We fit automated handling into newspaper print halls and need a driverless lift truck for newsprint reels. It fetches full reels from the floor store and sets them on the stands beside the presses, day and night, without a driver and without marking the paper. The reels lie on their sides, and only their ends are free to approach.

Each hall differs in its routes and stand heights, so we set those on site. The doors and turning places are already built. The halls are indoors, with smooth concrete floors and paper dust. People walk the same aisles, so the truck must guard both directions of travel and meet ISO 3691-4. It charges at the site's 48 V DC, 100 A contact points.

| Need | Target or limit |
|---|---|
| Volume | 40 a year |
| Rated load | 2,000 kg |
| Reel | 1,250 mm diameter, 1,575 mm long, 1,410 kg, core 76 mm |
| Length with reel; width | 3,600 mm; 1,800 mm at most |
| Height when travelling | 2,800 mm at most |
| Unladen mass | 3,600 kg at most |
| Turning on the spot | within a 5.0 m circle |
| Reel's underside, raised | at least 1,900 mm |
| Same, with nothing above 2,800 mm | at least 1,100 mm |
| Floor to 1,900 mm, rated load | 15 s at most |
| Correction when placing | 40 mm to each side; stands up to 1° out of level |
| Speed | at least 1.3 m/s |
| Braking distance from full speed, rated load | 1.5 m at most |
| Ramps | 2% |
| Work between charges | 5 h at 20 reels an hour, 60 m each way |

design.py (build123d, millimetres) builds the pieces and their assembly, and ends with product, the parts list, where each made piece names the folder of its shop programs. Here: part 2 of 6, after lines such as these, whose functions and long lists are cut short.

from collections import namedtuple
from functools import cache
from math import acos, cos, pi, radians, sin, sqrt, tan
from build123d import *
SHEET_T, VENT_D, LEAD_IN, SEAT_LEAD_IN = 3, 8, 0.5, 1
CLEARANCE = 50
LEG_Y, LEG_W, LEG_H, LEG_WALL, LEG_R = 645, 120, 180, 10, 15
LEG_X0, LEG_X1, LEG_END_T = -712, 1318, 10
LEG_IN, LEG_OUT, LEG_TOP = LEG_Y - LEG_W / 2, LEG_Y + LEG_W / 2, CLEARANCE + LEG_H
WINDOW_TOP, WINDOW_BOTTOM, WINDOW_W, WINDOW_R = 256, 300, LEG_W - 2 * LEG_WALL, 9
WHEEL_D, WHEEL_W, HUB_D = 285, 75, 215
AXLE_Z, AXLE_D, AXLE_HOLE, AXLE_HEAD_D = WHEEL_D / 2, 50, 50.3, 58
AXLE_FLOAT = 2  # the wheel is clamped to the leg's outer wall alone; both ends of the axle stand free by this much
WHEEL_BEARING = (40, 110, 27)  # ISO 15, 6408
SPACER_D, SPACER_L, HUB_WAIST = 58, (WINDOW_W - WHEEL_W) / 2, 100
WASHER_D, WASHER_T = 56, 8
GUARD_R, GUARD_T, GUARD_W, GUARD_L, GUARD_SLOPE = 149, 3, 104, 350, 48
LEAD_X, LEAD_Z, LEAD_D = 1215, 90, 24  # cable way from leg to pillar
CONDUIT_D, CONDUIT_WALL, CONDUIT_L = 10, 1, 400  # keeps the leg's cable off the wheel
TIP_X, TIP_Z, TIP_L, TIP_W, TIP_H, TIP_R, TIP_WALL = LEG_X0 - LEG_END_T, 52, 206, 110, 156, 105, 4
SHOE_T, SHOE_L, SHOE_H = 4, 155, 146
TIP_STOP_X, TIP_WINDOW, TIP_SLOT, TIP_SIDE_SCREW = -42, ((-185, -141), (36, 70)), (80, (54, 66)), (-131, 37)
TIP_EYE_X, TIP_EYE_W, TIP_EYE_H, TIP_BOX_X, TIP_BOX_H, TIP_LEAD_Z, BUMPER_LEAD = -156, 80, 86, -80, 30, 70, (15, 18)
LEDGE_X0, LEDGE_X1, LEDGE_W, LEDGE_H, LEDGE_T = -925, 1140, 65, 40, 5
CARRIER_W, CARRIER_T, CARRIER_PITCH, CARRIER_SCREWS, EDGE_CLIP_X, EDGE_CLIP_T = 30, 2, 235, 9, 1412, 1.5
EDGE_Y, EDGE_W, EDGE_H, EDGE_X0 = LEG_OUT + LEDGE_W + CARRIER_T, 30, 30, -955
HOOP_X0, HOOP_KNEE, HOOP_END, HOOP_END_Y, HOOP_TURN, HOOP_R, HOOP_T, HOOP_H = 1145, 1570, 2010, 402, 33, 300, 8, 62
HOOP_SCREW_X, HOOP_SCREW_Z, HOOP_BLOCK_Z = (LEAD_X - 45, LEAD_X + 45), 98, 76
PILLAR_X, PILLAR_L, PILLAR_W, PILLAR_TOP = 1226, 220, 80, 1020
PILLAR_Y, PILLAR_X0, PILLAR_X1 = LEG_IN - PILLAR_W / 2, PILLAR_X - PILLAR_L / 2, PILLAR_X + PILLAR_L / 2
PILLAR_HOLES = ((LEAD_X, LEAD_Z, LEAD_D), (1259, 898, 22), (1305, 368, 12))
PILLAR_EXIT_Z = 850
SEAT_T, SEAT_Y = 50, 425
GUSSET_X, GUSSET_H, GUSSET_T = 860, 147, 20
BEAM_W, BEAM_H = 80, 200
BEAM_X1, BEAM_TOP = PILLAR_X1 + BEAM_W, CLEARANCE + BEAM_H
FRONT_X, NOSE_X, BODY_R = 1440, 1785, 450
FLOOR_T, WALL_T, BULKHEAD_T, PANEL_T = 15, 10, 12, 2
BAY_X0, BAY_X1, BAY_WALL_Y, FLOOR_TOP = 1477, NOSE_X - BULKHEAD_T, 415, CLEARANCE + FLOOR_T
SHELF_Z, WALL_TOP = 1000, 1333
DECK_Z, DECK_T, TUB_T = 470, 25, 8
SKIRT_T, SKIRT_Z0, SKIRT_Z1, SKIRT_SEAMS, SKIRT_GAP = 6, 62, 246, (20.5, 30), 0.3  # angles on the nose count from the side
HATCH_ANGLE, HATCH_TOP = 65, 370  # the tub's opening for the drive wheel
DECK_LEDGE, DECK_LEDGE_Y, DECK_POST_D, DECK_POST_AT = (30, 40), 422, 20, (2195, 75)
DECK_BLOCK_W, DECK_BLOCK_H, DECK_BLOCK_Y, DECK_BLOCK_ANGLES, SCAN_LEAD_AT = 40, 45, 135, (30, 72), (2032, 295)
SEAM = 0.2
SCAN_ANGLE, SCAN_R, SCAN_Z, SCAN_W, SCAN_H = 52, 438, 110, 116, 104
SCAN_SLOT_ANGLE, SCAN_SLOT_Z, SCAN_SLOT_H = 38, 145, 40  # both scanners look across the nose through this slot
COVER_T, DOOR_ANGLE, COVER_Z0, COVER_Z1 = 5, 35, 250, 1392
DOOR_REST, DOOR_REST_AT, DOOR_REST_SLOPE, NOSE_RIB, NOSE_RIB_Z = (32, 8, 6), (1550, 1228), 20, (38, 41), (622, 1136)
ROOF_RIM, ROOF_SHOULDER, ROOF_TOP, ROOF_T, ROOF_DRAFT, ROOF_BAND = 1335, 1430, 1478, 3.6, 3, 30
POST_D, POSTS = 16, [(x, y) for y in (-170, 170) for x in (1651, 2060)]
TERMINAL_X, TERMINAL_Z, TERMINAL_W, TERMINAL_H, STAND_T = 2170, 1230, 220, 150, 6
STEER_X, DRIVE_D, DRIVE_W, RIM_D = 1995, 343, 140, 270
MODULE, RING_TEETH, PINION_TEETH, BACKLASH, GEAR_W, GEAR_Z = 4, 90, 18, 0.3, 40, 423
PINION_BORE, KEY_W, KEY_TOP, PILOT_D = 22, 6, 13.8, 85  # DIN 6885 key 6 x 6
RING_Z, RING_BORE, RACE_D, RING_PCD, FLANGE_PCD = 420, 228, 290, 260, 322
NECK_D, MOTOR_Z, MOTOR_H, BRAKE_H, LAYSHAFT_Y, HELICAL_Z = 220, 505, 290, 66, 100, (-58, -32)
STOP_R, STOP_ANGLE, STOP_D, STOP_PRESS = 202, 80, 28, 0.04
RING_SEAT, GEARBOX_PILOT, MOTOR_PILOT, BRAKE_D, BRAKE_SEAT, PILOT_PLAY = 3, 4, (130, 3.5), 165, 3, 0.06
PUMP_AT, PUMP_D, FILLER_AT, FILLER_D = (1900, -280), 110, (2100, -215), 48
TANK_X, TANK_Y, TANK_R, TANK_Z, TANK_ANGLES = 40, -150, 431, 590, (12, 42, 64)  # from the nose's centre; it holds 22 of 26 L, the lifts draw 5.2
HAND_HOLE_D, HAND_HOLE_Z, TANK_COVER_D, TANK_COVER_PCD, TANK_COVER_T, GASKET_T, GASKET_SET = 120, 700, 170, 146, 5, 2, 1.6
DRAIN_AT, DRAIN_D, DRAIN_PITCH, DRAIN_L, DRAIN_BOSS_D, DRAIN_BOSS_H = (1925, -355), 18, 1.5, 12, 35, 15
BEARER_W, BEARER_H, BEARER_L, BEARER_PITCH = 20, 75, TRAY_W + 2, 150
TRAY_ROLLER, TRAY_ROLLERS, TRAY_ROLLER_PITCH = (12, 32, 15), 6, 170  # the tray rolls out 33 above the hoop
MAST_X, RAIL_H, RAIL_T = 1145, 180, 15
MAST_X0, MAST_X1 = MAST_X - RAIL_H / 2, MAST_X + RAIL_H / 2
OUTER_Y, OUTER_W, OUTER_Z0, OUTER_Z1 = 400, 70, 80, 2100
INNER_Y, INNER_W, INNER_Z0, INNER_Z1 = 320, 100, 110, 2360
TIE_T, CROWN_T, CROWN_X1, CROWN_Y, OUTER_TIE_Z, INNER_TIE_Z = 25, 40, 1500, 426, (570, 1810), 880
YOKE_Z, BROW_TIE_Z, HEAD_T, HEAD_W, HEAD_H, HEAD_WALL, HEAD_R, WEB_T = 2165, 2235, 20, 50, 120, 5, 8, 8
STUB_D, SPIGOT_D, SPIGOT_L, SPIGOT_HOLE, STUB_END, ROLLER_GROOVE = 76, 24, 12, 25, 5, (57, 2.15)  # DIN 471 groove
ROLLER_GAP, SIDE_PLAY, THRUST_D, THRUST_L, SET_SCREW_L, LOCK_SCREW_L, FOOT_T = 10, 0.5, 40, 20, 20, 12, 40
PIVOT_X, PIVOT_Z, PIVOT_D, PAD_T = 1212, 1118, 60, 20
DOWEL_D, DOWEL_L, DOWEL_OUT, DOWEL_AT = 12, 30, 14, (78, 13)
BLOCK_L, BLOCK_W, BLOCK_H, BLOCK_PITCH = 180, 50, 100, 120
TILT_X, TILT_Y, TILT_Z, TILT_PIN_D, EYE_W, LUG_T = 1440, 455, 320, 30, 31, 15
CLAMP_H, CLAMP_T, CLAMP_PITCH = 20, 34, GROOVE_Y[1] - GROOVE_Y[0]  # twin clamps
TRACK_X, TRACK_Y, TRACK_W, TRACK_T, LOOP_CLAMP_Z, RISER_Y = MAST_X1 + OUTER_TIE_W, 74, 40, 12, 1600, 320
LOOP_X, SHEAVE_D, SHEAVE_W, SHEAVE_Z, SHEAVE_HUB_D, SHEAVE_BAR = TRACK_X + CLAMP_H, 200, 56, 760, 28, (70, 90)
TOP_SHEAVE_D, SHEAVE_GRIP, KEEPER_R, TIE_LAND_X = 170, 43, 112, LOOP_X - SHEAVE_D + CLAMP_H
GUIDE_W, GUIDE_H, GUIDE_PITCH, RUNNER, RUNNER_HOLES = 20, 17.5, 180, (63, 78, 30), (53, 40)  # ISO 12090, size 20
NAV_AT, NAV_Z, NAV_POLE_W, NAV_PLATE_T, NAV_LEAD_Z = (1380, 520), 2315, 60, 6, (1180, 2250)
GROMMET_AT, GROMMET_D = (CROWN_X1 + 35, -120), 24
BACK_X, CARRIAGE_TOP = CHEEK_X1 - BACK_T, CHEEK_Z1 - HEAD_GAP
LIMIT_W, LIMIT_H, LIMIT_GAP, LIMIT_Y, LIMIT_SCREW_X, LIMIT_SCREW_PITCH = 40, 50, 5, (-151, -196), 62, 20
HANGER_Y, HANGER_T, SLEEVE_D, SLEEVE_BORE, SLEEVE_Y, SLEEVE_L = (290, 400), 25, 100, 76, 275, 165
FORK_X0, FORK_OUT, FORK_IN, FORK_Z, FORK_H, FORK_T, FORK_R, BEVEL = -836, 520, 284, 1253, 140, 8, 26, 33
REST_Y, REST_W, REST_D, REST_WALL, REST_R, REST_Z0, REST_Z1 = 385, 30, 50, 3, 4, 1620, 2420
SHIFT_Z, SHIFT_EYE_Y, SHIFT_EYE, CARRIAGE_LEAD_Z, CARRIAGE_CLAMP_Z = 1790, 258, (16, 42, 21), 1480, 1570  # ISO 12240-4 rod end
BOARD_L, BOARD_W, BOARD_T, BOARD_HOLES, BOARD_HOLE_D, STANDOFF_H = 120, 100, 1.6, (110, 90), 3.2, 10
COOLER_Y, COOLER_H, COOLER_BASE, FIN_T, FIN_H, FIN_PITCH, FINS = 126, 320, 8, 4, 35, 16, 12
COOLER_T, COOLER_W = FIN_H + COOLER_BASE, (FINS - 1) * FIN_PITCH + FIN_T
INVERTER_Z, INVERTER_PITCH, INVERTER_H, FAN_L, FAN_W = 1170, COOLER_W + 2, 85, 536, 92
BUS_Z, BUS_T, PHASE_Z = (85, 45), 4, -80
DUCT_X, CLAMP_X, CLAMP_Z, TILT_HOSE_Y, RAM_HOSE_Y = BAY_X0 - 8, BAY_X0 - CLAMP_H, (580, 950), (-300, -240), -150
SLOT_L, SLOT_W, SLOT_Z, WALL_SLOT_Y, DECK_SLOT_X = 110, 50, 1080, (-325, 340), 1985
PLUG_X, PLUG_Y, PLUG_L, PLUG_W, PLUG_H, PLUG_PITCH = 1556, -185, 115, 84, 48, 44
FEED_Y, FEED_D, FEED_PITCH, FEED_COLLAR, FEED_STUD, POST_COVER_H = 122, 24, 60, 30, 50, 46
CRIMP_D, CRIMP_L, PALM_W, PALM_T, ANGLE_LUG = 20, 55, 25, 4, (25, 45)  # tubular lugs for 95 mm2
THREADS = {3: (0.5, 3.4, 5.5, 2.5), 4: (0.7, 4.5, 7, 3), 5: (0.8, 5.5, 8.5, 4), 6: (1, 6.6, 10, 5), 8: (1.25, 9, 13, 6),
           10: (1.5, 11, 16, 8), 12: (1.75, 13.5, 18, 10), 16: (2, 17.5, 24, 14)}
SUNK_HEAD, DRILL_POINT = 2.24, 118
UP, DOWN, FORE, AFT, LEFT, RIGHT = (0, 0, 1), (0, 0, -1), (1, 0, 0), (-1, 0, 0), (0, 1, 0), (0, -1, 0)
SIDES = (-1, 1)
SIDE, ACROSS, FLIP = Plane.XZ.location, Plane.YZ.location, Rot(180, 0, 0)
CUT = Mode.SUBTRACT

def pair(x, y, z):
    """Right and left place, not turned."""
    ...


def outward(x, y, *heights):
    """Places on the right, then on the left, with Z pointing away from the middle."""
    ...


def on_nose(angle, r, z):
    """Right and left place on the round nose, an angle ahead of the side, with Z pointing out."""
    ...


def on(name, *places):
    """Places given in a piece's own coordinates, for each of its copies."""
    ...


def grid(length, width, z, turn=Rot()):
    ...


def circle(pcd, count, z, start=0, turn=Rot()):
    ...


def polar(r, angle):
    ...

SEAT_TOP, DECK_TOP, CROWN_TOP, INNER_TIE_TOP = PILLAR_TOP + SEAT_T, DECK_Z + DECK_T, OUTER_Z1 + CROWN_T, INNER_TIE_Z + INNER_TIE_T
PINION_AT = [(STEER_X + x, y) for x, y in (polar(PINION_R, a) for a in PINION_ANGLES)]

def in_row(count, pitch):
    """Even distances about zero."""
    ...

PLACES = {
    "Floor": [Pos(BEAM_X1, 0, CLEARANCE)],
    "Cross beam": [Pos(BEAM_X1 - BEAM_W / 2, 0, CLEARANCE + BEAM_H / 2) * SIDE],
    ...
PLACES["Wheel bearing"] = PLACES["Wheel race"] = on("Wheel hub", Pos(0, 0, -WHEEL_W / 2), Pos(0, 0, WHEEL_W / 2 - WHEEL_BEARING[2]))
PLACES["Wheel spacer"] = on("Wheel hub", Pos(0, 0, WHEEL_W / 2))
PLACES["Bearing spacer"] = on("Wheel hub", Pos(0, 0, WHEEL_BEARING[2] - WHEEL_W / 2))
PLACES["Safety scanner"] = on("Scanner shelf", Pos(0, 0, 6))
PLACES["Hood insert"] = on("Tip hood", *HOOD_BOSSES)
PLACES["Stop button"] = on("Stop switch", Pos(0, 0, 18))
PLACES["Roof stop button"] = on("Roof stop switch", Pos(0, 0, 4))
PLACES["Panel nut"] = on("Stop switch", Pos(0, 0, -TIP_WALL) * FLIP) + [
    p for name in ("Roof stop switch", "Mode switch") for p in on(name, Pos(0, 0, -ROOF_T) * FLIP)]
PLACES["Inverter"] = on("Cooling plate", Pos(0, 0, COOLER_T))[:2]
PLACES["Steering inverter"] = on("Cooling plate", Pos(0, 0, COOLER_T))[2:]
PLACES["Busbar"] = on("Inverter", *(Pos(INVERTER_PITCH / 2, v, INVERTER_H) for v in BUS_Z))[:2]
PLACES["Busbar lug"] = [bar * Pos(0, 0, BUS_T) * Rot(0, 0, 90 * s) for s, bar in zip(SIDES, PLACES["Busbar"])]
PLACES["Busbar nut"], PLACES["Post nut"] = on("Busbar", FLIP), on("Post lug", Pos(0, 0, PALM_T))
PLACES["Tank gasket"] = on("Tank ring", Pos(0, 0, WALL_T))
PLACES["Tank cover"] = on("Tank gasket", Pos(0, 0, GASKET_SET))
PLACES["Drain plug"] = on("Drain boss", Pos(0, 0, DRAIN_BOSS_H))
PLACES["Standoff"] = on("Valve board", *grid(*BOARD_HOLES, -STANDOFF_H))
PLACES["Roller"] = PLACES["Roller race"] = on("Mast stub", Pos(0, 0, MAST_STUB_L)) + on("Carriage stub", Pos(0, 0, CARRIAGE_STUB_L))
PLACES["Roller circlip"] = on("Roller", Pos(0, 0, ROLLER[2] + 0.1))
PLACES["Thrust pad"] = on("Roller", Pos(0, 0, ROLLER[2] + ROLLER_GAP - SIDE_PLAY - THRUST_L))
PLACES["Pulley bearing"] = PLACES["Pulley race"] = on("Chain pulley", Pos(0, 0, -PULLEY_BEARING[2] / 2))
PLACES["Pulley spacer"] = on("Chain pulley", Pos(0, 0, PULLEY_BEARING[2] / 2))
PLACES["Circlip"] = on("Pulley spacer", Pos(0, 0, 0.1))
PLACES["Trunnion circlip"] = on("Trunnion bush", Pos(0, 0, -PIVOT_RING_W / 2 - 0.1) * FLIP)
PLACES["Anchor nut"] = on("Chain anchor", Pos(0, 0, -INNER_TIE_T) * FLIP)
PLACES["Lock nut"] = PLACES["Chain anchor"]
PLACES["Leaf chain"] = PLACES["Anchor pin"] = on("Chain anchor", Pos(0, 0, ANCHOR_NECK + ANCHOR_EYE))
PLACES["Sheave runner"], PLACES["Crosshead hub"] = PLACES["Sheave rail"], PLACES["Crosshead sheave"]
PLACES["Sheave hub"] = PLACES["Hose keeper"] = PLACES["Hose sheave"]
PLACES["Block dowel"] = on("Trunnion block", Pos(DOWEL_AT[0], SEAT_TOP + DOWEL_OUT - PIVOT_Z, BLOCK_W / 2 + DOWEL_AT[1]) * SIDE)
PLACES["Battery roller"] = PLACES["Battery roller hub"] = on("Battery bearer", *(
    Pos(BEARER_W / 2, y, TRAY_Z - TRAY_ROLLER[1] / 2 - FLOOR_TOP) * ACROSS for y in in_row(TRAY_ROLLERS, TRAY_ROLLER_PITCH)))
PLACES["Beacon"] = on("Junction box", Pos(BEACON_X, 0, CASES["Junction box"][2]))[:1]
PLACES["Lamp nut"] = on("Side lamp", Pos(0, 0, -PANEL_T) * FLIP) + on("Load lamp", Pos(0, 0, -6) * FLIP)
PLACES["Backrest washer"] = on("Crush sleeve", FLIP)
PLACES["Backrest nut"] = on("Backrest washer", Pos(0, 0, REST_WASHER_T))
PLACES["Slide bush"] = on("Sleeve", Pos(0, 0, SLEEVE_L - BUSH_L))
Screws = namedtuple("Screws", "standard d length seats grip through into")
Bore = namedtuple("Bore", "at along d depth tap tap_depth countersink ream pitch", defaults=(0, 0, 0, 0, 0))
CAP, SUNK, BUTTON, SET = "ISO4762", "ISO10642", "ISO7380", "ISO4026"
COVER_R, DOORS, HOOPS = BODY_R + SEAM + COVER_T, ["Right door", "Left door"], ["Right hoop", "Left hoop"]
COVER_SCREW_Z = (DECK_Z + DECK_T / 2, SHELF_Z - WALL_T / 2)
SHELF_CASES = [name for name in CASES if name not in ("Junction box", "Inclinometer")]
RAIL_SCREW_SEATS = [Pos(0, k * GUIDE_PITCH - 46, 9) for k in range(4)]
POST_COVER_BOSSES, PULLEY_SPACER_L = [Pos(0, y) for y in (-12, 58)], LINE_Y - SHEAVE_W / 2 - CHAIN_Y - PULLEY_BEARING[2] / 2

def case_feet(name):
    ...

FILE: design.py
# Grade 10.9, set with medium thread locker, except on the busbars and thrust pads. Bought plastic and rubber parts have metal threads.
SCREWS = {
    "Axle screw": Screws(SUNK, 8, 25, on("Axle washer", Pos(0, 0, WASHER_T)), WASHER_T + AXLE_FLOAT, ["Axle washer"], ["Axle"]),
    "Guard screw": Screws(BUTTON, 8, 12, [p for s in SIDES for p in pair(s * (GUARD_L / 2 - 15), LEG_Y, LEG_TOP + GUARD_T)],
                          GUARD_T, ["Wheel guard"], ["Leg"]),
    "Shoe screw": Screws(CAP, 8, 16, on("Tip shoe", *(Pos(0, z, 0) * FLIP for z in (30, 115))),
                         SHOE_T, ["Tip shoe"], ["Leg nose plate"]),
    "Hood screw": Screws(BUTTON, 4, 12, on("Hood insert", Pos(0, 0, SHOE_T + SEAM)), SHOE_T + SEAM, ["Shoe cheek"], []),
    "Tip scanner screw": Screws(CAP, 4, 10, on("Tip scanner", *grid(0, 44, -TIP_WALL, FLIP)), TIP_WALL, ["Tip hood"], ["Tip scanner"]),
    "Tip side screw": Screws(BUTTON, 4, 20, on("Tip hood", *outward(TIP_SIDE_SCREW[0], TIP_W / 2, TIP_SIDE_SCREW[1])), (TIP_W - TIP_EYE_W) / 2,
                             ["Tip hood"], ["Tip scanner"]),
    "Tip box screw": Screws(CAP, 4, 10, on("Tip box", *grid(0, 44, -TIP_WALL, FLIP)), TIP_WALL, ["Tip hood"], ["Tip box"]),
    "Bumper screw": Screws(CAP, 4, 12, on("Tip bumper", *(p * ACROSS for p in pair(TIP_WALL, 30, 20))), TIP_WALL, ["Tip hood"], ["Tip bumper"]),
    "Hoop screw": Screws(BUTTON, 8, 20, [p for x in HOOP_SCREW_X for p in outward(x, EDGE_Y, HOOP_SCREW_Z)]
                         + [p * ACROSS for p in pair(HOOP_END, HOOP_END_Y + 28, HOOP_SCREW_Z)], HOOP_T, HOOPS, ["Hoop block", "Hoop lug"]),
    "Scanner screw": Screws(CAP, 5, 12, on("Scanner shelf", *(Pos(-42, 36 * s, 0) * FLIP for s in SIDES)), 6, ["Scanner shelf"], ["Safety scanner"]),
    "Carrier screw": Screws(BUTTON, 6, 10, on("Edge carrier", *(Pos(x, CARRIER_W / 2 + CARRIER_T) * FLIP for x in in_row(CARRIER_SCREWS, CARRIER_PITCH))),
                            CARRIER_T, ["Edge carrier"], ["Ledge"]),
    "Clip screw": Screws(BUTTON, 8, 10, on("Edge clip", Pos(0, 0, EDGE_CLIP_T)), EDGE_CLIP_T, ["Edge clip"], HOOPS),
    "Skirt screw": Screws(BUTTON, 6, 16, [p for z in (SKIRT_Z0 + 22, SKIRT_Z1 - 16) for a in (SKIRT_SEAMS[1] + 4, HATCH_ANGLE - 2.5)
                                          for p in on_nose(a, BODY_R + SEAM + SKIRT_T, z)], SKIRT_T + SEAM, ["Skirt"], ["Tub"]),
    "Deck screw": Screws(CAP, 8, 25, on("Deck ledge", Pos(0, 0, WALL_T)) + pair(*DECK_POST_AT, SHELF_Z), WALL_T, ["Pump deck"],
                         ["Deck ledge", "Deck post"]),
    "Drive deck screw": Screws(CAP, 12, 55, on("Deck block", Pos(0, 0, DECK_T)), DECK_T, ["Drive deck"], ["Deck block"]),
    "Deck post screw": Screws(CAP, 8, 40, on("Deck post", Pos(0, 0, -DECK_T) * FLIP), DECK_T, ["Drive deck"], ["Deck post"]),
    "Tank screw": Screws(BUTTON, 6, 16, on("Tank cover", *circle(TANK_COVER_PCD, 8, TANK_COVER_T, 22.5)), TANK_COVER_T + GASKET_SET,
                         ["Tank cover"], ["Tank ring"]),
    "Filler screw": Screws(CAP, 5, 12, on("Oil filler", *circle(73, 6, 4)), 4, ["Oil filler"], ["Pump deck"]),
    "Panel screw": Screws(BUTTON, 5, 12, outward(FRONT_X + WALL_T / 2, BODY_R, 1170, 1290) + outward(1580, BODY_R, SHELF_Z - WALL_T / 2)
                          + outward(1730, BODY_R, SHELF_Z - WALL_T / 2), PANEL_T, ["Side panel"], ["Mast wall", "Shelf"]),
    "Door screw": Screws(SUNK, 5, 16, outward(NOSE_X - BULKHEAD_T / 2, COVER_R, 1040, 1300)
                         + [p for z in COVER_SCREW_Z for p in on_nose(DOOR_ANGLE - 3, COVER_R, z)],
                         COVER_T + SEAM, DOORS, ["Bulkhead", "Drive deck", "Pump deck"]),
    "Nose screw": Screws(SUNK, 5, 16, [p for z in COVER_SCREW_Z for a in (NOSE_RIB[1] + 2, 75) for p in on_nose(a, COVER_R, z)],
                         COVER_T + SEAM, ["Nose cover"], ["Drive deck", "Pump deck"]),
    "Roof screw": Screws(BUTTON, 6, 20, on("Roof washer", Pos(0, 0, 2)), ROOF_T + 2, [], ["Roof post"]),
    "Ring screw": Screws(CAP, 12, 45, on("Slewing ring", *circle(RING_PCD, 8, DECK_TOP - RING_Z, 22.5)), DECK_T - RING_SEAT,
                         ["Drive deck"], ["Slewing ring"]),
    "Gearbox screw": Screws(CAP, 12, 40, on("Ring gear", *circle(FLANGE_PCD, 8, -20, 90, FLIP)[1:]), 20, ["Gearbox case"], ["Ring gear"]),
    "Wheel screw": Screws(CAP, 12, 30, on("Drive rim", *circle(115, 6, 5)), 15, ["Drive rim"], ["Gearbox output"]),
    "Motor screw": Screws(CAP, 8, 30, on("Traction stator", *circle(194, 4, 15, 45)), 15, ["Traction stator"], ["Gearbox case"]),
    "Brake screw": Screws(CAP, 8, 80, on("Brake", *circle(145, 3, BRAKE_H, 60)), BRAKE_H, ["Brake"], ["Traction stator"]),
    "Encoder screw": Screws(CAP, 4, 10, on("Traction encoder", *grid(0, 72, 3)), 3, ["Traction encoder"], ["Brake"]),
    "Steering screw": Screws(CAP, 8, 35, on("Steering motor", *grid(86, 86, 12)) + on("Steering encoder", *grid(86, 86, 12)),
                             12, ["Steering motor", "Steering encoder"], ["Drive deck"]),
    "Pinion screw": Screws(CAP, 8, 20, on("Pinion washer", Pos(0, 0, 3)), 3.5, ["Pinion washer"], ["Steering shaft", "Encoder shaft"]),
    "Pump screw": Screws(CAP, 8, 25, on("Pump unit", *grid(70, 200, 15)), 15, ["Pump unit"], ["Pump deck"]),
    "Flange screw": Screws(CAP, 8, 25, on("Pump motor", *grid(120, 154, 12)), 12, ["Pump motor"], ["Pump unit"]),
    "Fan screw": Screws(CAP, 5, 20, on("Fan", *(Pos(FAN_W - 20, y, WALL_T) for y in in_row(4, 160))), WALL_T, ["Pump deck"], ["Fan"]),
    "Cooler screw": Screws(CAP, 6, 55, on("Cooling plate", *grid(10 * FIN_PITCH, 270, COOLER_T)), COOLER_T, ["Cooling plate"], ["Bulkhead"]),
    "Inverter screw": Screws(CAP, 6, 16, on("Inverter", *grid(8 * FIN_PITCH, 212, 9)) + on("Steering inverter", *grid(6 * FIN_PITCH, 212, 9)),
                             9, ["Inverter", "Steering inverter"], ["Cooling plate"]),
    "Busbar screw": Screws(CAP, 8, 16, on("Busbar", *grid(INVERTER_PITCH, 0, BUS_T)), BUS_T, ["Busbar"], ["Inverter"]),
    "Lug screw": Screws(CAP, 10, 20, on("Busbar lug", Pos(0, 0, PALM_T)), PALM_T + BUS_T, [], []),
    "Post cover screw": Screws(CAP, 5, 55, on("Post cover", *(p * Pos(0, 0, POST_COVER_H) for p in POST_COVER_BOSSES)), POST_COVER_H,
                               ["Post cover"], ["Shelf"]),
    "Stand screw": Screws(CAP, 6, 16, pair(TERMINAL_X - 35, 60, SHELF_Z + STAND_T), STAND_T, ["Terminal stand"], ["Pump deck"]),
    "Terminal screw": Screws(CAP, 4, 12, on("Terminal", *grid(100, 100, -STAND_T, FLIP)), STAND_T, ["Terminal stand"], ["Terminal"]),  # VESA 100
    "Bearer screw": Screws(SUNK, 8, 30, on("Battery bearer", *grid(0, 600, -FLOOR_T, FLIP)), FLOOR_T, ["Floor"], ["Battery bearer"]),
    "Battery roller screw": Screws(CAP, 12, 35, on("Battery roller", Pos(0, 0, TRAY_ROLLER[2])), TRAY_ROLLER[2], [], ["Battery bearer"]),
    "Keeper screw": Screws(BUTTON, 8, 20, on("Battery keeper", *grid(BEARER_PITCH, 0, 6)), 6, ["Battery keeper"], ["Battery bearer"]),
    "Plug screw": Screws(CAP, 5, 12, on("Battery socket", *(Pos(0, -PLUG_L / 2) * p for p in grid(PLUG_W + 14, 80, 4))), 4,
                         ["Battery socket"], ["Shelf"]),
    "Clamp screw": Screws(CAP, 6, 40, on("Twin clamp", Pos(0, 0, CLAMP_T)) + on("Ram hose clamp", Pos(0, 0, CLAMP_T)), CLAMP_T, [], ["Bay wall"]),
    "Shift clamp screw": Screws(CAP, 6, 45, on("Shift hose clamp", Pos(0, 0, CLAMP_T)), CLAMP_T, [], ["Clamp bar", "Inner tie", "Carriage back"]),
    "Lift clamp screw": Screws(CAP, 6, 45, on("Lift hose clamp", Pos(0, 0, CLAMP_T)), CLAMP_T, [], ["Clamp bar", "Inner tie"]),
    "Lead clamp screw": Screws(CAP, 6, 45, on("Lead clamp", Pos(0, 0, CLAMP_T)), CLAMP_T, [], ["Carriage back"]),
    "Track screw": Screws(CAP, 10, 30, on("Sheave track", *(Pos(0, z + CROWN_T / 2, TRACK_T) for z in OUTER_TIE_Z)), TRACK_T,
                          ["Sheave track"], ["Outer tie"]),
    "Clamp bar screw": Screws(CAP, 8, 25, on("Sheave track", Pos(0, LOOP_CLAMP_Z, TRACK_T)), TRACK_T, ["Sheave track"], ["Clamp bar"]),
    "Sheave rail screw": Screws(CAP, 5, 20, on("Sheave rail", *RAIL_SCREW_SEATS), 9, ["Sheave rail"], ["Sheave track"]),
    "Runner screw": Screws(CAP, 5, 20, on("Sheave runner", *grid(*RUNNER_HOLES, RUNNER[2] - 10, FLIP)), 10, ["Sheave runner"], ["Sheave bar"]),
    "Sheave screw": Screws(CAP, 12, 65, on("Sheave hub", Pos(0, 0, SHEAVE_GRIP - SHEAVE_W / 2)), SHEAVE_GRIP, [], ["Sheave bar"]),
    "Hose keeper screw": Screws(BUTTON, 6, 12, on("Sheave bar", *grid(0, 60, -KEEPER_R - SHEET_T, FLIP)), SHEET_T, ["Hose keeper"], ["Sheave bar"]),
    "Trunnion screw": Screws(SUNK, 8, 25, on("Trunnion washer", Pos(0, 0, WASHER_T)), WASHER_T, ["Trunnion washer"], ["Trunnion"]),
    "Sensor screw": Screws(CAP, 5, 12, case_feet("Inclinometer"), 4, ["Inclinometer"], ["Crown"]),
    "Collector screw": Screws(CAP, 6, 20, on("Charging collector", *grid(140, 0, 10)), 10, ["Charging collector"], ["Floor"]),
    "Case screw": Screws(CAP, 5, 12, [p for name in SHELF_CASES for p in case_feet(name)], 4, SHELF_CASES, ["Shelf"]),
    "Board screw": Screws(CAP, 3, 20, on("Valve board", *grid(*BOARD_HOLES, BOARD_T)), BOARD_T + STANDOFF_H, [], ["Shelf"]),
    "Rail screw": Screws(BUTTON, 5, 10, on("Control rail", *grid(0, 80, 1)), 1, ["Control rail"], ["Shelf"]),
    "Block screw": Screws(CAP, 16, 140, on("Trunnion block", *(Pos(s * BLOCK_PITCH / 2, SEAT_TOP + BLOCK_H - PIVOT_Z, BLOCK_W / 2) * Rot(-90, 0, 0)
                                                                for s in SIDES)), BLOCK_H, ["Trunnion block"], ["Pillar seat"]),
    "Stub screw": Screws(SUNK, 8, 25, on("Stub washer", Pos(0, 0, WASHER_T)), WASHER_T, [], ["Tilt stub"]),
    "Pin screw": Screws(SUNK, 8, 25, on("Pin washer", Pos(0, 0, WASHER_T)), WASHER_T, [], ["Tilt pin"]),
    "Pulley screw": Screws(CAP, 12, 80, on("Crosshead hub", Pos(0, 0, SHEAVE_GRIP - SHEAVE_W / 2)), SHEAVE_GRIP + PULLEY_SPACER_L + 0.5,
                           [], ["Pulley axle"]),
    "Pad screw": Screws(SET, 12, SET_SCREW_L, on("Thrust pad", Pos(0, 0, -SET_SCREW_L) * FLIP), 0, [], []),
    "Pad lock screw": Screws(SET, 12, LOCK_SCREW_L, on("Thrust pad", Pos(0, 0, -SET_SCREW_L - LOCK_SCREW_L) * FLIP), 0, [], []),
    "Ram foot screw": Screws(SUNK, 12, 40, on("Ram barrel", Pos(0, 0, -TIE_T) * FLIP), TIE_T, ["Mast foot"], ["Ram barrel"]),
    "Ram head screw": Screws(CAP, 12, 60, on("Ram rod", Pos(0, 0, CROWN_T)), CROWN_T, ["Ram yoke"], ["Ram rod"]),
    "Lift foot screw": Screws(SUNK, 12, 60, on("Lift barrel", Pos(0, 0, -FOOT_T) * FLIP), FOOT_T, ["Inner foot"], ["Lift barrel"]),
    "Head screw": Screws(SUNK, 6, 35, [*pair(MAST_X0 + RAIL_T / 2, 240, INNER_Z1 + HEAD_T), *pair(MAST_X, INNER_Y - RAIL_T / 2, INNER_Z1 + HEAD_T)],
                         HEAD_T, ["Head plate"], ["Inner rail"]),
    "Tray screw": Screws(CAP, 8, 20, [Pos(1452, 0, OUTER_Z1) * p for p in grid(60, 400, -3, FLIP)], 3, ["Laser tray"], ["Crown"]),
    "Laser screw": Screws(CAP, 6, 16, on("Navigation laser", *grid(80, 80, -NAV_PLATE_T, FLIP)), NAV_PLATE_T, ["Laser plate"], ["Navigation laser"]),
    "Junction screw": Screws(CAP, 5, 12, case_feet("Junction box"), 4, ["Junction box"], ["Crown", "Heel plate"]),
    "Height screw": Screws(CAP, 5, 16, on("Height encoder", *grid(80, 0, 4)), 4, ["Height encoder"], ["Inner rail", "Head plate"]),
    "Limit screw": Screws(CAP, 5, 12, on("Limit switch", *pair(LIMIT_SCREW_X, LIMIT_SCREW_PITCH / 2, 4)), 4, ["Limit switch"],
                          ["Inner foot", "Ram yoke"]),
    "Cover screw": Screws(BUTTON, 8, 30, on("Shaft cover", *grid(80, 60, WALL_T)), WALL_T, ["Shaft cover"], ["Carriage cheek"]),
    "Shift foot screw": Screws(CAP, 12, 35, [Pos(BACK_X, 0, SHIFT_Z) * ACROSS * p for p in grid(130, 110, -15, FLIP)],
                               15, ["Shift barrel"], ["Carriage back"]),
    "Shift rod screw": Screws(CAP, 16, 45, on("Shift lug", Pos(0, 0, -SHIFT_EYE[2]) * FLIP), SHIFT_EYE[2], [], ["Shift lug"]),
    "Backrest screw": Screws(CAP, 8, 70, on("Crush sleeve", Pos(0, 0, REST_W + HANGER_T)), REST_W + HANGER_T, [], []),
    "Fork cell screw": Screws(CAP, 4, 12, on("Fork photocell", *grid(0, 50, -FORK_T, FLIP)), FORK_T, ["Fork sole"], ["Fork photocell"]),
    "Load cell screw": Screws(CAP, 4, 10, on("Load photocell", *grid(0, 50, -3, FLIP)), 3, ["Backrest sheet"], ["Load photocell"]),
}


def bores(name, box):
    """The clearance and tapped holes that the screws ask of a piece, in its own coordinates."""
    found = {}
    for row in SCREWS.values():
        if name not in row.through + row.into:
            continue
        pitch, clear = THREADS[row.d][:2]
        thread = row.length - row.grip + 2 * pitch
        for seat in (Plane(p.inverse() * q) for p in PLACES[name] for q in row.seats):
            way = -seat.z_dir
            if name in row.through:
                bore = Bore(seat.origin, way, clear, row.grip + 0.5, countersink=SUNK_HEAD * row.d * (row.standard == SUNK))
            else:
                bore = Bore(seat.origin + way * row.grip, way, round(row.d - pitch, 1), thread + 3 * pitch, row.d, thread)
            if all(lo - 0.1 <= v <= hi + 0.1 for lo, v, hi in zip(box.min, bore.at + way * 0.5, box.max)):
                found.setdefault(tuple(round(v, 1) + 0 for v in bore.at), bore)
    return list(found.values())


def dowel_bores(name):
    """The reamed hole of a trunnion block's one dowel: tight in the pillar seat, sliding in the block."""
    sense, d = (1, DOWEL_D - 0.02) if name == "Pillar seat" else (-1, DOWEL_D + 0.04)
    mouths = [Plane(place.inverse() * dowel * Pos(0, 0, DOWEL_OUT)) for place, dowel in zip(PLACES[name], PLACES["Block dowel"])]
    found = {tuple(round(v) for v in m.origin): m for m in mouths}
    return [Bore(m.origin, m.z_dir * sense, DOWEL_D - 0.2, DOWEL_L / 2 + 3, countersink=DOWEL_D + 3, ream=d) for m in found.values()]


def line_bore(at, d, depth):
    """A seat that is bored, reamed and chamfered in the weldment, by a bar that runs in a jig's bushes."""
    return Bore(at, DOWN, round(d - 0.4, 1), depth, countersink=d + 2 * SEAT_LEAD_IN, ream=d)


# ---------------------------------------------------------------- features

def drilled(holes):
    for bore in holes:
        r, mouth = (bore.ream or bore.d) / 2, (bore.tap or bore.countersink or bore.d) / 2
        steps = [(mouth, bore.tap_depth), (r, bore.tap_depth)] if bore.tap else [(mouth, 0), (r, mouth - r)] if bore.countersink else []
        steps += [(r, bore.depth)] * bool(bore.ream)
        point = bore.depth + bore.d / 2 / tan(radians(DRILL_POINT / 2))
        turned([(0, -0.1), (mouth, -0.1), *steps, (bore.d / 2, bore.depth), (0, point)], Plane(bore.at, z_dir=bore.along).location, CUT)


def screw_holes(builder, name):
    """Hole series: every screw's hole in this piece."""
    drilled(bores(name, builder.part.bounding_box()))


def span(size):
    return size if isinstance(size, tuple) else (-size / 2, size / 2)


def block(x, y, z, r=0, mode=Mode.ADD):
    """A box; each size is (from, to) or a width about zero. r rounds its upright edges."""
    (x0, x1), (y0, y1), (z0, z1) = span(x), span(y), span(z)
    with BuildSketch(Plane.XY.offset(z0)) as base:
        outline([(x0, y0, r), (x1, y0, r), (x1, y1, r), (x0, y1, r)])
    extrude(base.sketch, z1 - z0, mode=mode)


def rod(d, z, place=Pos(), mode=Mode.ADD):
    """A cylinder along the Z of a place."""
    z0, z1 = span(z)
    with Locations(place * Pos(0, 0, (z0 + z1) / 2)):
        Cylinder(d / 2, z1 - z0, mode=mode)


def turned(profile, place=Pos(), mode=Mode.ADD):
    """A profile of (radius, z) revolved about the Z of a place."""
    with BuildSketch(Plane(place * SIDE)) as section:
        outline(profile)
    revolve(section.sketch, Axis(place), mode=mode)


def seat(d, depth, place=Pos()):
    """A bore with its lead-in, down from the face that a place lies on."""
    turned([(0, 0), (d / 2 + SEAT_LEAD_IN, 0), (d / 2, -SEAT_LEAD_IN), (d / 2, -depth), (0, -depth)], place, CUT)


def pilot(d, height, place=Pos()):
    """A spigot with its lead-in, up from the face that a place lies on."""
    turned([(0, 0), (d / 2, 0), (d / 2, height - LEAD_IN), (d / 2 - LEAD_IN, height), (0, height)], place)


def outline(corners, mode=Mode.ADD):
    """A polygon in the open sketch; a third number rounds that corner."""
    face = Face(Wire.make_polygon([c[:2] for c in corners]))
    for c in corners:
        if len(c) > 2 and c[2]:
            face = face.fillet_2d(c[2], [face.vertices().sort_by_distance((*c[:2], 0))[0]])
    add(face, mode=mode)


def about_x(half):
    """An outline that is symmetric about the sketch's X axis, from its upper half."""
    return [*half, *((c[0], -c[1], *c[2:]) for c in reversed(half))]


def round_holes(d, *centres):
    with Locations(*centres):
        Circle(d / 2, mode=CUT)


def strip(corners, t):
    """The section of bent sheet in the open sketch: a middle line of (x, y, radius) corners, t thick."""
    points = [Vector(*c[:2]) for c in corners]
    ways = [(b - a).normalized() for a, b in zip(points, points[1:])]
    lefts = [Vector(-w.Y, w.X) for w in ways]
    edges = [Edge.make_line(p - n * t / 2, p + n * t / 2) for p, n in ((points[0], lefts[0]), (points[-1], lefts[-1]))]
    for shift in (-t / 2, t / 2):
        last = points[0] + lefts[0] * shift
        for k, (_, _, r) in enumerate(corners[1:-1]):
            hand = 1 if ways[k].cross(ways[k + 1]).Z > 0 else -1
            centre = points[k + 1] - ways[k] * r * tan(acos(ways[k].dot(ways[k + 1])) / 2) + lefts[k] * r * hand
            arc = [centre + n * (shift - r * hand) for n in (lefts[k], (lefts[k] + lefts[k + 1]).normalized(), lefts[k + 1])]
            edges += [Edge.make_line(last, arc[0]), Edge.make_three_point_arc(*arc)]
            last = arc[2]
        edges.append(Edge.make_line(last, points[-1] + lefts[-1] * shift))
    add(Face(Wire(edges)))


def nose_band(r, t, height, angle=0, end=None, foot=0, mode=Mode.ADD):
    """A rolled wall round the nose, from an angle ahead of the right side to an end, or to the same angle on the left."""
    with BuildSketch(Plane(Pos(0, 0, foot) * Rot(0, 0, angle - 90) * SIDE)) as section:
        outline([(r, 0), (r + t, 0), (r + t, height), (r, height)])
    revolve(section.sketch, Axis.Z, (end or 180 - angle) - angle, mode=mode)


def scanner_openings(width, foot):
    """A window for each scanner, and the slot through which both see the whole nose."""
    for angle in (SCAN_ANGLE, 180 - SCAN_ANGLE):
        nose_cut(oblong(width, SCAN_Z - 1 - foot, SCAN_Z + SCAN_H - foot), angle)
    nose_band(BODY_R - 20, 40, SCAN_SLOT_H, SCAN_SLOT_ANGLE, foot=SCAN_SLOT_Z - foot, mode=CUT)


def nose_cut(corners, angle, mode=CUT, flat_behind=False):
    """Cuts an outline square through the nose's wall; it is drawn in the plane that touches the nose at that angle."""
    rims = [Wire.make_polygon([(u if flat_behind and u < 0 else u * depth / BODY_R, -depth, z) for u, z in corners])
            for depth in (0.7 * BODY_R, 1.1 * BODY_R)]
    add(Solid.make_loft(rims, ruled=True).rotate(Axis.Z, angle), mode=mode)


def oblong(width, z0, z1):
    return [(-width / 2, z0), (width / 2, z0), (width / 2, z1), (-width / 2, z1)]


def hollow_section(w, h, wall, r):
    RectangleRounded(w, h, r)
    RectangleRounded(w - 2 * wall, h - 2 * wall, r - wall, mode=CUT)


def ring(bore, d, z0, z1, edge=0.5):
    """The profile of a ring with its four edges chamfered."""
    a, b = bore / 2, d / 2
    return [(a + edge, z0), (b - edge, z0), (b, z0 + edge), (b, z1 - edge), (b - edge, z1), (a + edge, z1), (a, z1 - edge), (a, z0 + edge)]

def gear(teeth):
    """Involute spur teeth of 20 degrees in the open sketch, one of them on X."""
    pitch_r = MODULE * teeth / 2
    base, tip, root = pitch_r * cos(radians(20)), pitch_r + MODULE, pitch_r - 1.25 * MODULE
    start = max(base, root)

    def flank(r, k, hand):
        roll = acos(base / max(r, base))
        half = (pi * MODULE / 2 - BACKLASH) / (2 * pitch_r) + tan(radians(20)) - radians(20) - tan(roll) + roll
        return Vector(*polar(r, 360 * k / teeth + hand * half * max(1, base / r) * 180 / pi))

    edges = []
    for k in range(teeth):
        for hand in SIDES:
            edges.append(Edge.make_spline([flank(start + (tip - start) * f, k, hand) for f in (0, 0.1, 0.3, 0.6, 1)]))
            if root < base:
                edges.append(Edge.make_line(flank(root, k, hand), flank(base, k, hand)))
        edges += [Edge.make_line(flank(tip, k, -1), flank(tip, k, 1)), Edge.make_line(flank(root, k, 1), flank(root, k + 1, -1))]
    add(Face(Wire(edges)))


# ---------------------------------------------------------------- chassis weldment

def make_leg():
    with BuildPart() as leg:
        with BuildSketch(Plane.YZ.offset(LEG_X0)):
            hollow_section(LEG_W, LEG_H, LEG_WALL, LEG_R)
        extrude(amount=LEG_X1 - LEG_X0)
        block(WINDOW_TOP, WINDOW_W, (0, LEG_H), WINDOW_R, CUT)
        block(WINDOW_BOTTOM, WINDOW_W, (-LEG_H, 0), WINDOW_R, CUT)
        with BuildSketch(Plane.XZ):
            with Locations((0, AXLE_Z - CLEARANCE - LEG_H / 2)):
                Circle(AXLE_HOLE / 2)
            with Locations((LEAD_X, LEAD_Z - CLEARANCE - LEG_H / 2)):
                Circle(LEAD_D / 2)
        extrude(amount=LEG_W, both=True, mode=CUT)
        screw_holes(leg, "Leg")
    return leg.part


def make_conduit():
    with BuildPart() as tube:
        rod(CONDUIT_D, CONDUIT_L)
        rod(CONDUIT_D - 2 * CONDUIT_WALL, CONDUIT_L, mode=CUT)
    return tube.part


def make_leg_nose_plate():
    with BuildPart() as plate:
        with BuildSketch():
            RectangleRounded(LEG_W, LEG_H, 4)
            round_holes(40, (0, TIP_Z + TIP_LEAD_Z - CLEARANCE - LEG_H / 2))
        extrude(amount=LEG_END_T)
        screw_holes(plate, "Leg nose plate")
    return plate.part


def end_cap(w, h, r, t):
    with BuildPart() as cap:
        with BuildSketch():
            RectangleRounded(w, h, r)
        extrude(amount=t)
    return cap.part


def make_leg_tail_plate():
    return end_cap(LEG_W, LEG_H, LEG_R, LEG_END_T)


def make_beam_cap():
    return end_cap(BEAM_W, BEAM_H, LEG_R, 5)


def make_cross_beam():
    with BuildPart() as beam:
        with BuildSketch():
            hollow_section(BEAM_W, BEAM_H, LEG_WALL, LEG_R)
        extrude(amount=LEG_IN - 5, both=True)
        rod(VENT_D, (0, BEAM_H), SIDE, CUT)  # vent
    return beam.part


def make_knee():
    length, height = BAY_X0 - BEAM_X1, BEAM_TOP - LEG_R - FLOOR_TOP
    with BuildPart() as knee:
        with BuildSketch():
            outline([(12, 0), (length - 12, 0), (length, 12), (length, height + 40), (0, height), (0, 12)])
        extrude(amount=LUG_T)
    return knee.part


def make_pillar():
    with BuildPart() as pillar:
        with BuildSketch():
            hollow_section(PILLAR_L, PILLAR_W, LEG_WALL, LEG_R)
        extrude(amount=PILLAR_TOP - CLEARANCE)
        for x, z, d in PILLAR_HOLES:
            rod(d, 2 * PILLAR_W, Pos(x - PILLAR_X, 0, z - CLEARANCE) * SIDE, CUT)
        rod(LEAD_D, (0, PILLAR_L), Pos(0, 0, PILLAR_EXIT_Z - CLEARANCE) * ACROSS, CUT)
    return pillar.part


def make_pillar_seat():
    """Drilled, tapped and reamed in one jig for both sides, after welding."""
    with BuildPart() as plate:
        block((0, FRONT_X - PILLAR_X0), LEG_IN - SEAT_Y, SEAT_T, 6)
        screw_holes(plate, "Pillar seat")
        drilled(dowel_bores("Pillar seat"))
    return plate.part


def make_gusset():
    length = PILLAR_X0 - GUSSET_X
    with BuildPart() as gusset:
        with BuildSketch():
            outline([(0, 0), (length + 30, 0), (length + 30, GUSSET_H), (length - 14, GUSSET_H), (0, 5)])
        extrude(amount=GUSSET_T)
    return gusset.part


def ledge_angle(name, width, t):
    with BuildPart() as angle:
        with BuildSketch(Plane.YZ):
            outline([(0, 0), (width, 0), (width, t), (t, t), (t, LEDGE_H), (0, LEDGE_H)])
        extrude(amount=(LEDGE_X1 - LEDGE_X0) / 2, both=True)
        screw_holes(angle, name)
    return angle.part


def make_ledge():
    return ledge_angle("Ledge", LEDGE_W, LEDGE_T)


def make_edge_carrier():
    return ledge_angle("Edge carrier", CARRIER_W, CARRIER_T)


def make_hoop_block():
    with BuildPart() as spacer:
        block(130, (0, LEDGE_W + CARRIER_T - HOOP_T), (0, 35))
        rod(VENT_D, 2 * LEDGE_W, Pos(0, 0, LEAD_Z - HOOP_BLOCK_Z) * SIDE, CUT)  # the safety edge's lead
        screw_holes(spacer, "Hoop block")
    return spacer.part


def make_hoop_lug():
    face = HOOP_END - HOOP_T - NOSE_X
    with BuildPart() as lug:
        with BuildSketch():
            outline([(face - 55, 380), (face, 380), (face, HOOP_END_Y + 45, 4), (face - 55, HOOP_END_Y + 45, 4)])
            Circle(BODY_R + 2 * SEAM + SKIRT_T, mode=CUT)
        extrude(amount=10, both=True)
        screw_holes(lug, "Hoop lug")
    return lug.part


def make_tilt_lug():
    back, top = BEAM_X1 - TILT_X, BEAM_TOP - TILT_Z
    with BuildPart() as lug:
        with BuildSketch():
            outline([(back - 62, top), (back, top), (back, top - 120), (0, top - 120), (36, -30), (36, 36, 30), (-36, 36, 30),
                     (-36, -36, 10), (back - 62, top + 12)])
            round_holes(TILT_PIN_D + 0.3, (0, 0))
        extrude(amount=LUG_T)
    return lug.part


def make_floor():
    with BuildPart() as floor:
        with BuildSketch():
            Rectangle(BAY_X1 - BEAM_X1, 2 * BODY_R, align=(Align.MIN, Align.CENTER))
            with Locations((CLAMP_X - BEAM_X1, 0)):
                SlotOverall(110, 28, rotation=90, mode=CUT)  # charging leads
        extrude(amount=FLOOR_T)
        screw_holes(floor, "Floor")
    return floor.part


def make_battery_bearer():
    with BuildPart() as bearer:
        block(BEARER_W, BEARER_L, (0, BEARER_H))
        screw_holes(bearer, "Battery bearer")
    return bearer.part


def make_bay_wall():
    with BuildPart() as wall:
        block(2 * BAY_WALL_Y, (0, SHELF_Z - WALL_T - FLOOR_TOP), (0, WALL_T))
        screw_holes(wall, "Bay wall")
    return wall.part


def make_bulkhead():
    """Between battery and drive, with a window for hoses and cables"""
    with BuildPart() as wall:
        with BuildSketch():
            Rectangle(2 * BODY_R, WALL_TOP - CLEARANCE, align=(Align.CENTER, Align.MIN))
            with Locations((PUMP_AT[1], SHELF_Z + 75 - CLEARANCE)):
                RectangleRounded(200, 110, 20, mode=CUT)
        extrude(amount=BULKHEAD_T)
        screw_holes(wall, "Bulkhead")
    return wall.part


def make_shelf():
    """Roofs the battery gas-tight and carries the controls; its notch opens the cable duct behind the bay wall"""
    start, half = FRONT_X + WALL_T, BODY_R - PANEL_T
    with BuildPart() as shelf:
        with BuildSketch():
            outline(about_x([(BAY_X0 - start, 330, 10), (0, 330), (0, half), (BAY_X1 - start, half)]))
            round_holes(FEED_D + 0.5, *((PLUG_X - start + x, FEED_Y) for x in in_row(2, FEED_PITCH)))
        extrude(amount=WALL_T)
        screw_holes(shelf, "Shelf")
    return shelf.part


def make_mast_wall():
    with BuildPart() as wall:
        with BuildSketch():
            Rectangle(2 * (BODY_R - PANEL_T), WALL_TOP - SHELF_Z + WALL_T, align=(Align.CENTER, Align.MIN))
            with Locations(*((y, SLOT_Z - SHELF_Z + WALL_T) for y in WALL_SLOT_Y)):
                SlotOverall(SLOT_L, SLOT_W, mode=CUT)  # shift hoses, mast cables
        extrude(amount=WALL_T)
        screw_holes(wall, "Mast wall")
    return wall.part


def make_tub():
    """The rolled wall that carries the drive deck. Steered across, the wheel comes out through its hatch.
    Its holes for the front skirt are marked through the skirt, then drilled and tapped before painting"""
    with BuildPart() as tub:
        nose_band(BODY_R - TUB_T, TUB_T, DECK_Z - CLEARANCE)
        scanner_openings(SCAN_W, CLEARANCE)
        nose_band(BODY_R - 20, 40, HATCH_TOP - CLEARANCE, HATCH_ANGLE, mode=CUT)
        screw_holes(tub, "Tub")
    return tub.part


def make_skirt():
    """The front of the skirt; it is screwed over the tub's hatch, and comes off past the scanners"""
    with BuildPart() as skirt:
        nose_band(BODY_R + SEAM, SKIRT_T, SKIRT_Z1 - SKIRT_Z0, SKIRT_SEAMS[1] + SKIRT_GAP)
        scanner_openings(SCAN_W + 30, SKIRT_Z0)
        screw_holes(skirt, "Skirt")
    return skirt.part


def make_right_skirt():
    with BuildPart() as skirt:
        nose_band(BODY_R + SEAM, SKIRT_T, SKIRT_Z1 - SKIRT_Z0, 0, SKIRT_SEAMS[0] - SKIRT_GAP)
        fillet(skirt.edges().filter_by(Axis.Y).group_by(Axis.Z)[-1], 40)
    return skirt.part


def make_left_skirt():
    return other_hand(make_right_skirt())


def make_skirt_corner():
    """Carries the hoop's lug."""
    with BuildPart() as corner:
        nose_band(BODY_R + SEAM, SKIRT_T, SKIRT_Z1 - SKIRT_Z0, *SKIRT_SEAMS)
    return corner.part


def make_scanner_shelf():
    with BuildPart() as shelf:
        with BuildSketch():
            RectangleRounded(120, 104, 6)
            with Locations((-SCAN_R, 0)):
                Circle(BODY_R - TUB_T - SEAM, mode=Mode.INTERSECT)
        extrude(amount=6)
        screw_holes(shelf, "Scanner shelf")
    return shelf.part


def half_disc():
    Circle(BODY_R)
    Rectangle(2 * BODY_R, 3 * BODY_R, align=(Align.MAX, Align.CENTER), mode=CUT)


def make_drive_deck():
    """Bolted into the tub, so that the slewing ring's seat and both pinions' bores are cut in one set-up on the loose plate"""
    centre = STEER_X - NOSE_X
    with BuildPart() as deck:
        with BuildSketch():
            half_disc()
            round_holes(RING_BORE, (centre, 0))
            round_holes(DECK_T, *((SCAN_LEAD_AT[0] - NOSE_X, s * SCAN_LEAD_AT[1]) for s in SIDES))  # scanner leads
        extrude(amount=DECK_T)
        seat(RACE_D, RING_SEAT, Pos(centre, 0) * FLIP)
        for s, (x, y) in zip(SIDES, PINION_AT):
            rod(PILOT_D + PILOT_PLAY, (0, DECK_T), Pos(x - NOSE_X, y), CUT)
            rod(SPIGOT_D, (0, DECK_T), Pos(centre, 0) * Pos(*polar(STOP_R, s * STOP_ANGLE)), CUT)
        screw_holes(deck, "Drive deck")
    return deck.part


def make_deck_block():
    """All six are welded at their sides and below, while they are screwed to a jig plate on the tub's rim"""
    with BuildPart() as lug:
        block(DECK_BLOCK_W, DECK_BLOCK_W, (-DECK_BLOCK_H, 0))
        screw_holes(lug, "Deck block")
    return lug.part


def make_steering_stop():
    """Meets the gearbox's lug just past the steering range"""
    r, s = STOP_D / 2, (SPIGOT_D + STOP_PRESS) / 2
    with BuildPart() as pin:
        turned([(0, 2 - DECK_T), (s - 1, 2 - DECK_T), (s, 3 - DECK_T), (s, 0), (r, 0), (r, 69), (r - 1, 70), (0, 70)])
    return pin.part


def make_pump_deck():
    """The tank's lid; it is screwed down once the drive is in. The fan blows up through its notch"""
    with BuildPart() as deck:
        with BuildSketch():
            half_disc()
            round_holes(PUMP_D + 6, (PUMP_AT[0] - NOSE_X, PUMP_AT[1]))
            round_holes(FILLER_D + 2, (FILLER_AT[0] - NOSE_X, FILLER_AT[1]))
            with Locations((0, COOLER_Y)):
                Rectangle(2 * FIN_H, FAN_L - 10, mode=CUT)
            with Locations((DECK_SLOT_X - NOSE_X, COOLER_Y)):
                SlotOverall(SLOT_L, SLOT_W, rotation=90, mode=CUT)  # motor and sensor leads
        extrude(amount=WALL_T)
        screw_holes(deck, "Pump deck")
    return deck.part


def make_deck_ledge():
    with BuildPart() as ledge:
        block(*DECK_LEDGE, (-DECK_LEDGE[1], 0))
        screw_holes(ledge, "Deck ledge")
    return ledge.part


def make_deck_post():
    with BuildPart() as post:
        rod(DECK_POST_D, (0, SHELF_Z - WALL_T - DECK_TOP))
        screw_holes(post, "Deck post")
    return post.part


def tank_line(r, x, y):
    """The corners of the tank's outer side, from its aft wall at x to its inner wall at y."""
    corners = [(*polar(r, a - 90), 5.5) for a in TANK_ANGLES]
    return [(x, corners[0][1]), *corners, (corners[-1][0], y)]


def make_tank_wall():
    x, y = TANK_X + SHEET_T / 2, TANK_Y - SHEET_T / 2
    start, *_, end = tank_line(TANK_R + 6, x, y)
    with BuildPart() as wall:
        with BuildSketch():
            strip([start, (x, y, 5.5), end], SHEET_T)
        extrude(amount=SHELF_Z - WALL_T - TANK_Z)
    return wall.part


def make_tank_shell():
    with BuildPart() as shell:
        with BuildSketch():
            strip(tank_line(TANK_R, TANK_X + SHEET_T, TANK_Y - SHEET_T), SHEET_T)
        extrude(amount=SHELF_Z - WALL_T - TANK_Z)
        rod(HAND_HOLE_D + 6, 4 * SHEET_T, PLACES["Tank shell"][0].inverse() * PLACES["Tank ring"][0], CUT)
    return shell.part


def make_tank_floor():
    corner = (TANK_X - 5, TANK_Y + 5)
    with BuildPart() as floor:
        with BuildSketch():
            outline([corner, *tank_line(TANK_R + 6, *corner)])
            round_holes(DRAIN_D + 2, (DRAIN_AT[0] - NOSE_X, DRAIN_AT[1]))
        extrude(amount=SHEET_T)
    return floor.part


def make_tank_ring():
    """Round the cleaning hole; it is welded tight at both rims, so that its screw holes stay dry"""
    with BuildPart() as flange:
        rod(TANK_COVER_D, (0, WALL_T))
        rod(HAND_HOLE_D, (0, WALL_T), mode=CUT)
        screw_holes(flange, "Tank ring")
    return flange.part


def make_tank_cover():
    with BuildPart() as cover:
        rod(TANK_COVER_D, (0, TANK_COVER_T))
        screw_holes(cover, "Tank cover")
    return cover.part


def make_drain_boss():
    """Under the floor, so that the tank runs dry"""
    with BuildPart() as boss:
        rod(DRAIN_BOSS_D, (0, DRAIN_BOSS_H))
        rod(DRAIN_D, (0, DRAIN_BOSS_H), mode=CUT)
    return boss.part


def make_laser_pole():
    with BuildPart() as pole:
        with BuildSketch():
            hollow_section(NAV_POLE_W, NAV_POLE_W, SHEET_T, 2 * SHEET_T)
        extrude(amount=NAV_Z - NAV_PLATE_T - SEAT_TOP)
        for z in NAV_LEAD_Z:
            rod(GROMMET_D, (0, NAV_POLE_W), Pos(0, 0, z - SEAT_TOP) * SIDE, CUT)
    return pole.part


def make_laser_plate():
    return flat_plate("Laser plate", 106, 106, NAV_PLATE_T, 12)


def make_roof_post():
    with BuildPart() as post:
        rod(POST_D, (0, ROOF_TOP - ROOF_T - SHELF_Z))
        screw_holes(post, "Roof post")
    return post.part


# ---------------------------------------------------------------- load wheels

def make_axle():
    """Its screw draws the shoulder, both bearings and the spacers against the leg's outer wall; it slides in the inner wall."""
    r, journal, head = AXLE_D / 2, WHEEL_BEARING[0] / 2 - 0.015, AXLE_HEAD_D / 2
    shoulder, end = (WHEEL_W - LEG_W) / 2, AXLE_FLOAT - LEG_W
    with BuildPart() as axle:
        turned([(0, end), (journal - 2, end), (journal, end + 3), (journal, shoulder), (r - 0.5, shoulder), (r, shoulder + 1), (r, AXLE_FLOAT),
                (head, AXLE_FLOAT), (head, 5), (head - 1, 6), (0, 6)])
        screw_holes(axle, "Axle")
    return axle.part


def make_end_washer():
    """Keeps an axle or a pin; it takes an ISO 10642 M8 head."""
    r = WASHER_D / 2
    with BuildPart() as washer:
        turned([(0, 0), (r, 0), (r, WASHER_T - 3), (r - 3, WASHER_T), (0, WASHER_T)])
        screw_holes(washer, "Axle washer")
    return washer.part


def plain_ring(bore, d, length, edge=0.5):
    with BuildPart() as part:
        turned(ring(bore, d, 0, length, edge))
    return part.part


def make_wheel_spacer():
    """Its spigot sits in the leg's outer wall and holds it there while the wheel goes in"""
    bore, r, spigot, end = WHEEL_BEARING[0] / 2 + 0.05, SPACER_D / 2, AXLE_D / 2, SPACER_L + LEG_WALL - 1
    with BuildPart() as spacer:
        turned([(bore + 1, 0), (r - 0.5, 0), (r, 0.5), (r, SPACER_L), (spigot, SPACER_L), (spigot, end - 0.5), (spigot - 0.5, end), (bore, end), (bore, 1)])
    return spacer.part


def make_bearing_spacer():
    """Its collar centres it in the hub"""
    half, bore, r, collar = WHEEL_W / 2 - WHEEL_BEARING[2], WHEEL_BEARING[0] / 2 + 0.1, SPACER_D / 2, HUB_WAIST / 2 - 0.5
    with BuildPart() as spacer:
        turned(about_x([(bore, half - 1), (bore + 1, half), (r, half), (r, 4), (collar, 4)]), Pos(0, 0, half))
    return spacer.part


def make_wheel_guard():
    apex, foot = AXLE_Z - LEG_TOP + GUARD_R / cos(radians(GUARD_SLOPE)), GUARD_T / 2
    knee = (apex - foot) / tan(radians(GUARD_SLOPE))
    with BuildPart() as guard:
        with BuildSketch():
            strip([(-GUARD_L / 2, foot), (-knee, foot, 5.5), (0, apex, GUARD_R), (knee, foot, 5.5), (GUARD_L / 2, foot)], GUARD_T)
        extrude(amount=GUARD_W / 2, both=True)
        screw_holes(guard, "Wheel guard")
    return guard.part


def make_guard_cheek():
    with BuildPart() as cheek:
        with BuildSketch():
            with Locations((0, AXLE_Z - LEG_TOP)):
                Circle(GUARD_R + 1)
                Circle(GUARD_R - 20, mode=CUT)
            with Locations((0, 1)):
                Rectangle(GUARD_L, GUARD_R, align=(Align.CENTER, Align.MIN), mode=Mode.INTERSECT)
        extrude(amount=GUARD_T)
    return cheek.part


# ---------------------------------------------------------------- leg tips and bumpers

def shoe_side(grow):
    """The shoe's cheek from the side; its slanted edge is the seam of the tip."""
    outline([(0, -grow), (0, SHOE_H + grow), (-10 - grow, SHOE_H + grow), (-SHOE_L - grow, 4 + grow), (-SHOE_L - grow, -grow)])


def make_tip_shoe():
    with BuildPart() as shoe:
        with BuildSketch():
            outline(oblong(TIP_W - 2 * SHOE_T, 0, SHOE_H))
            round_holes(40, (0, TIP_LEAD_Z))
        extrude(amount=SHOE_T)
        screw_holes(shoe, "Tip shoe")
    return shoe.part


def make_shoe_cheek():
    with BuildPart() as cheek:
        with BuildSketch():
            shoe_side(0)
        extrude(amount=SHOE_T)
        screw_holes(cheek, "Shoe cheek")
    return cheek.part
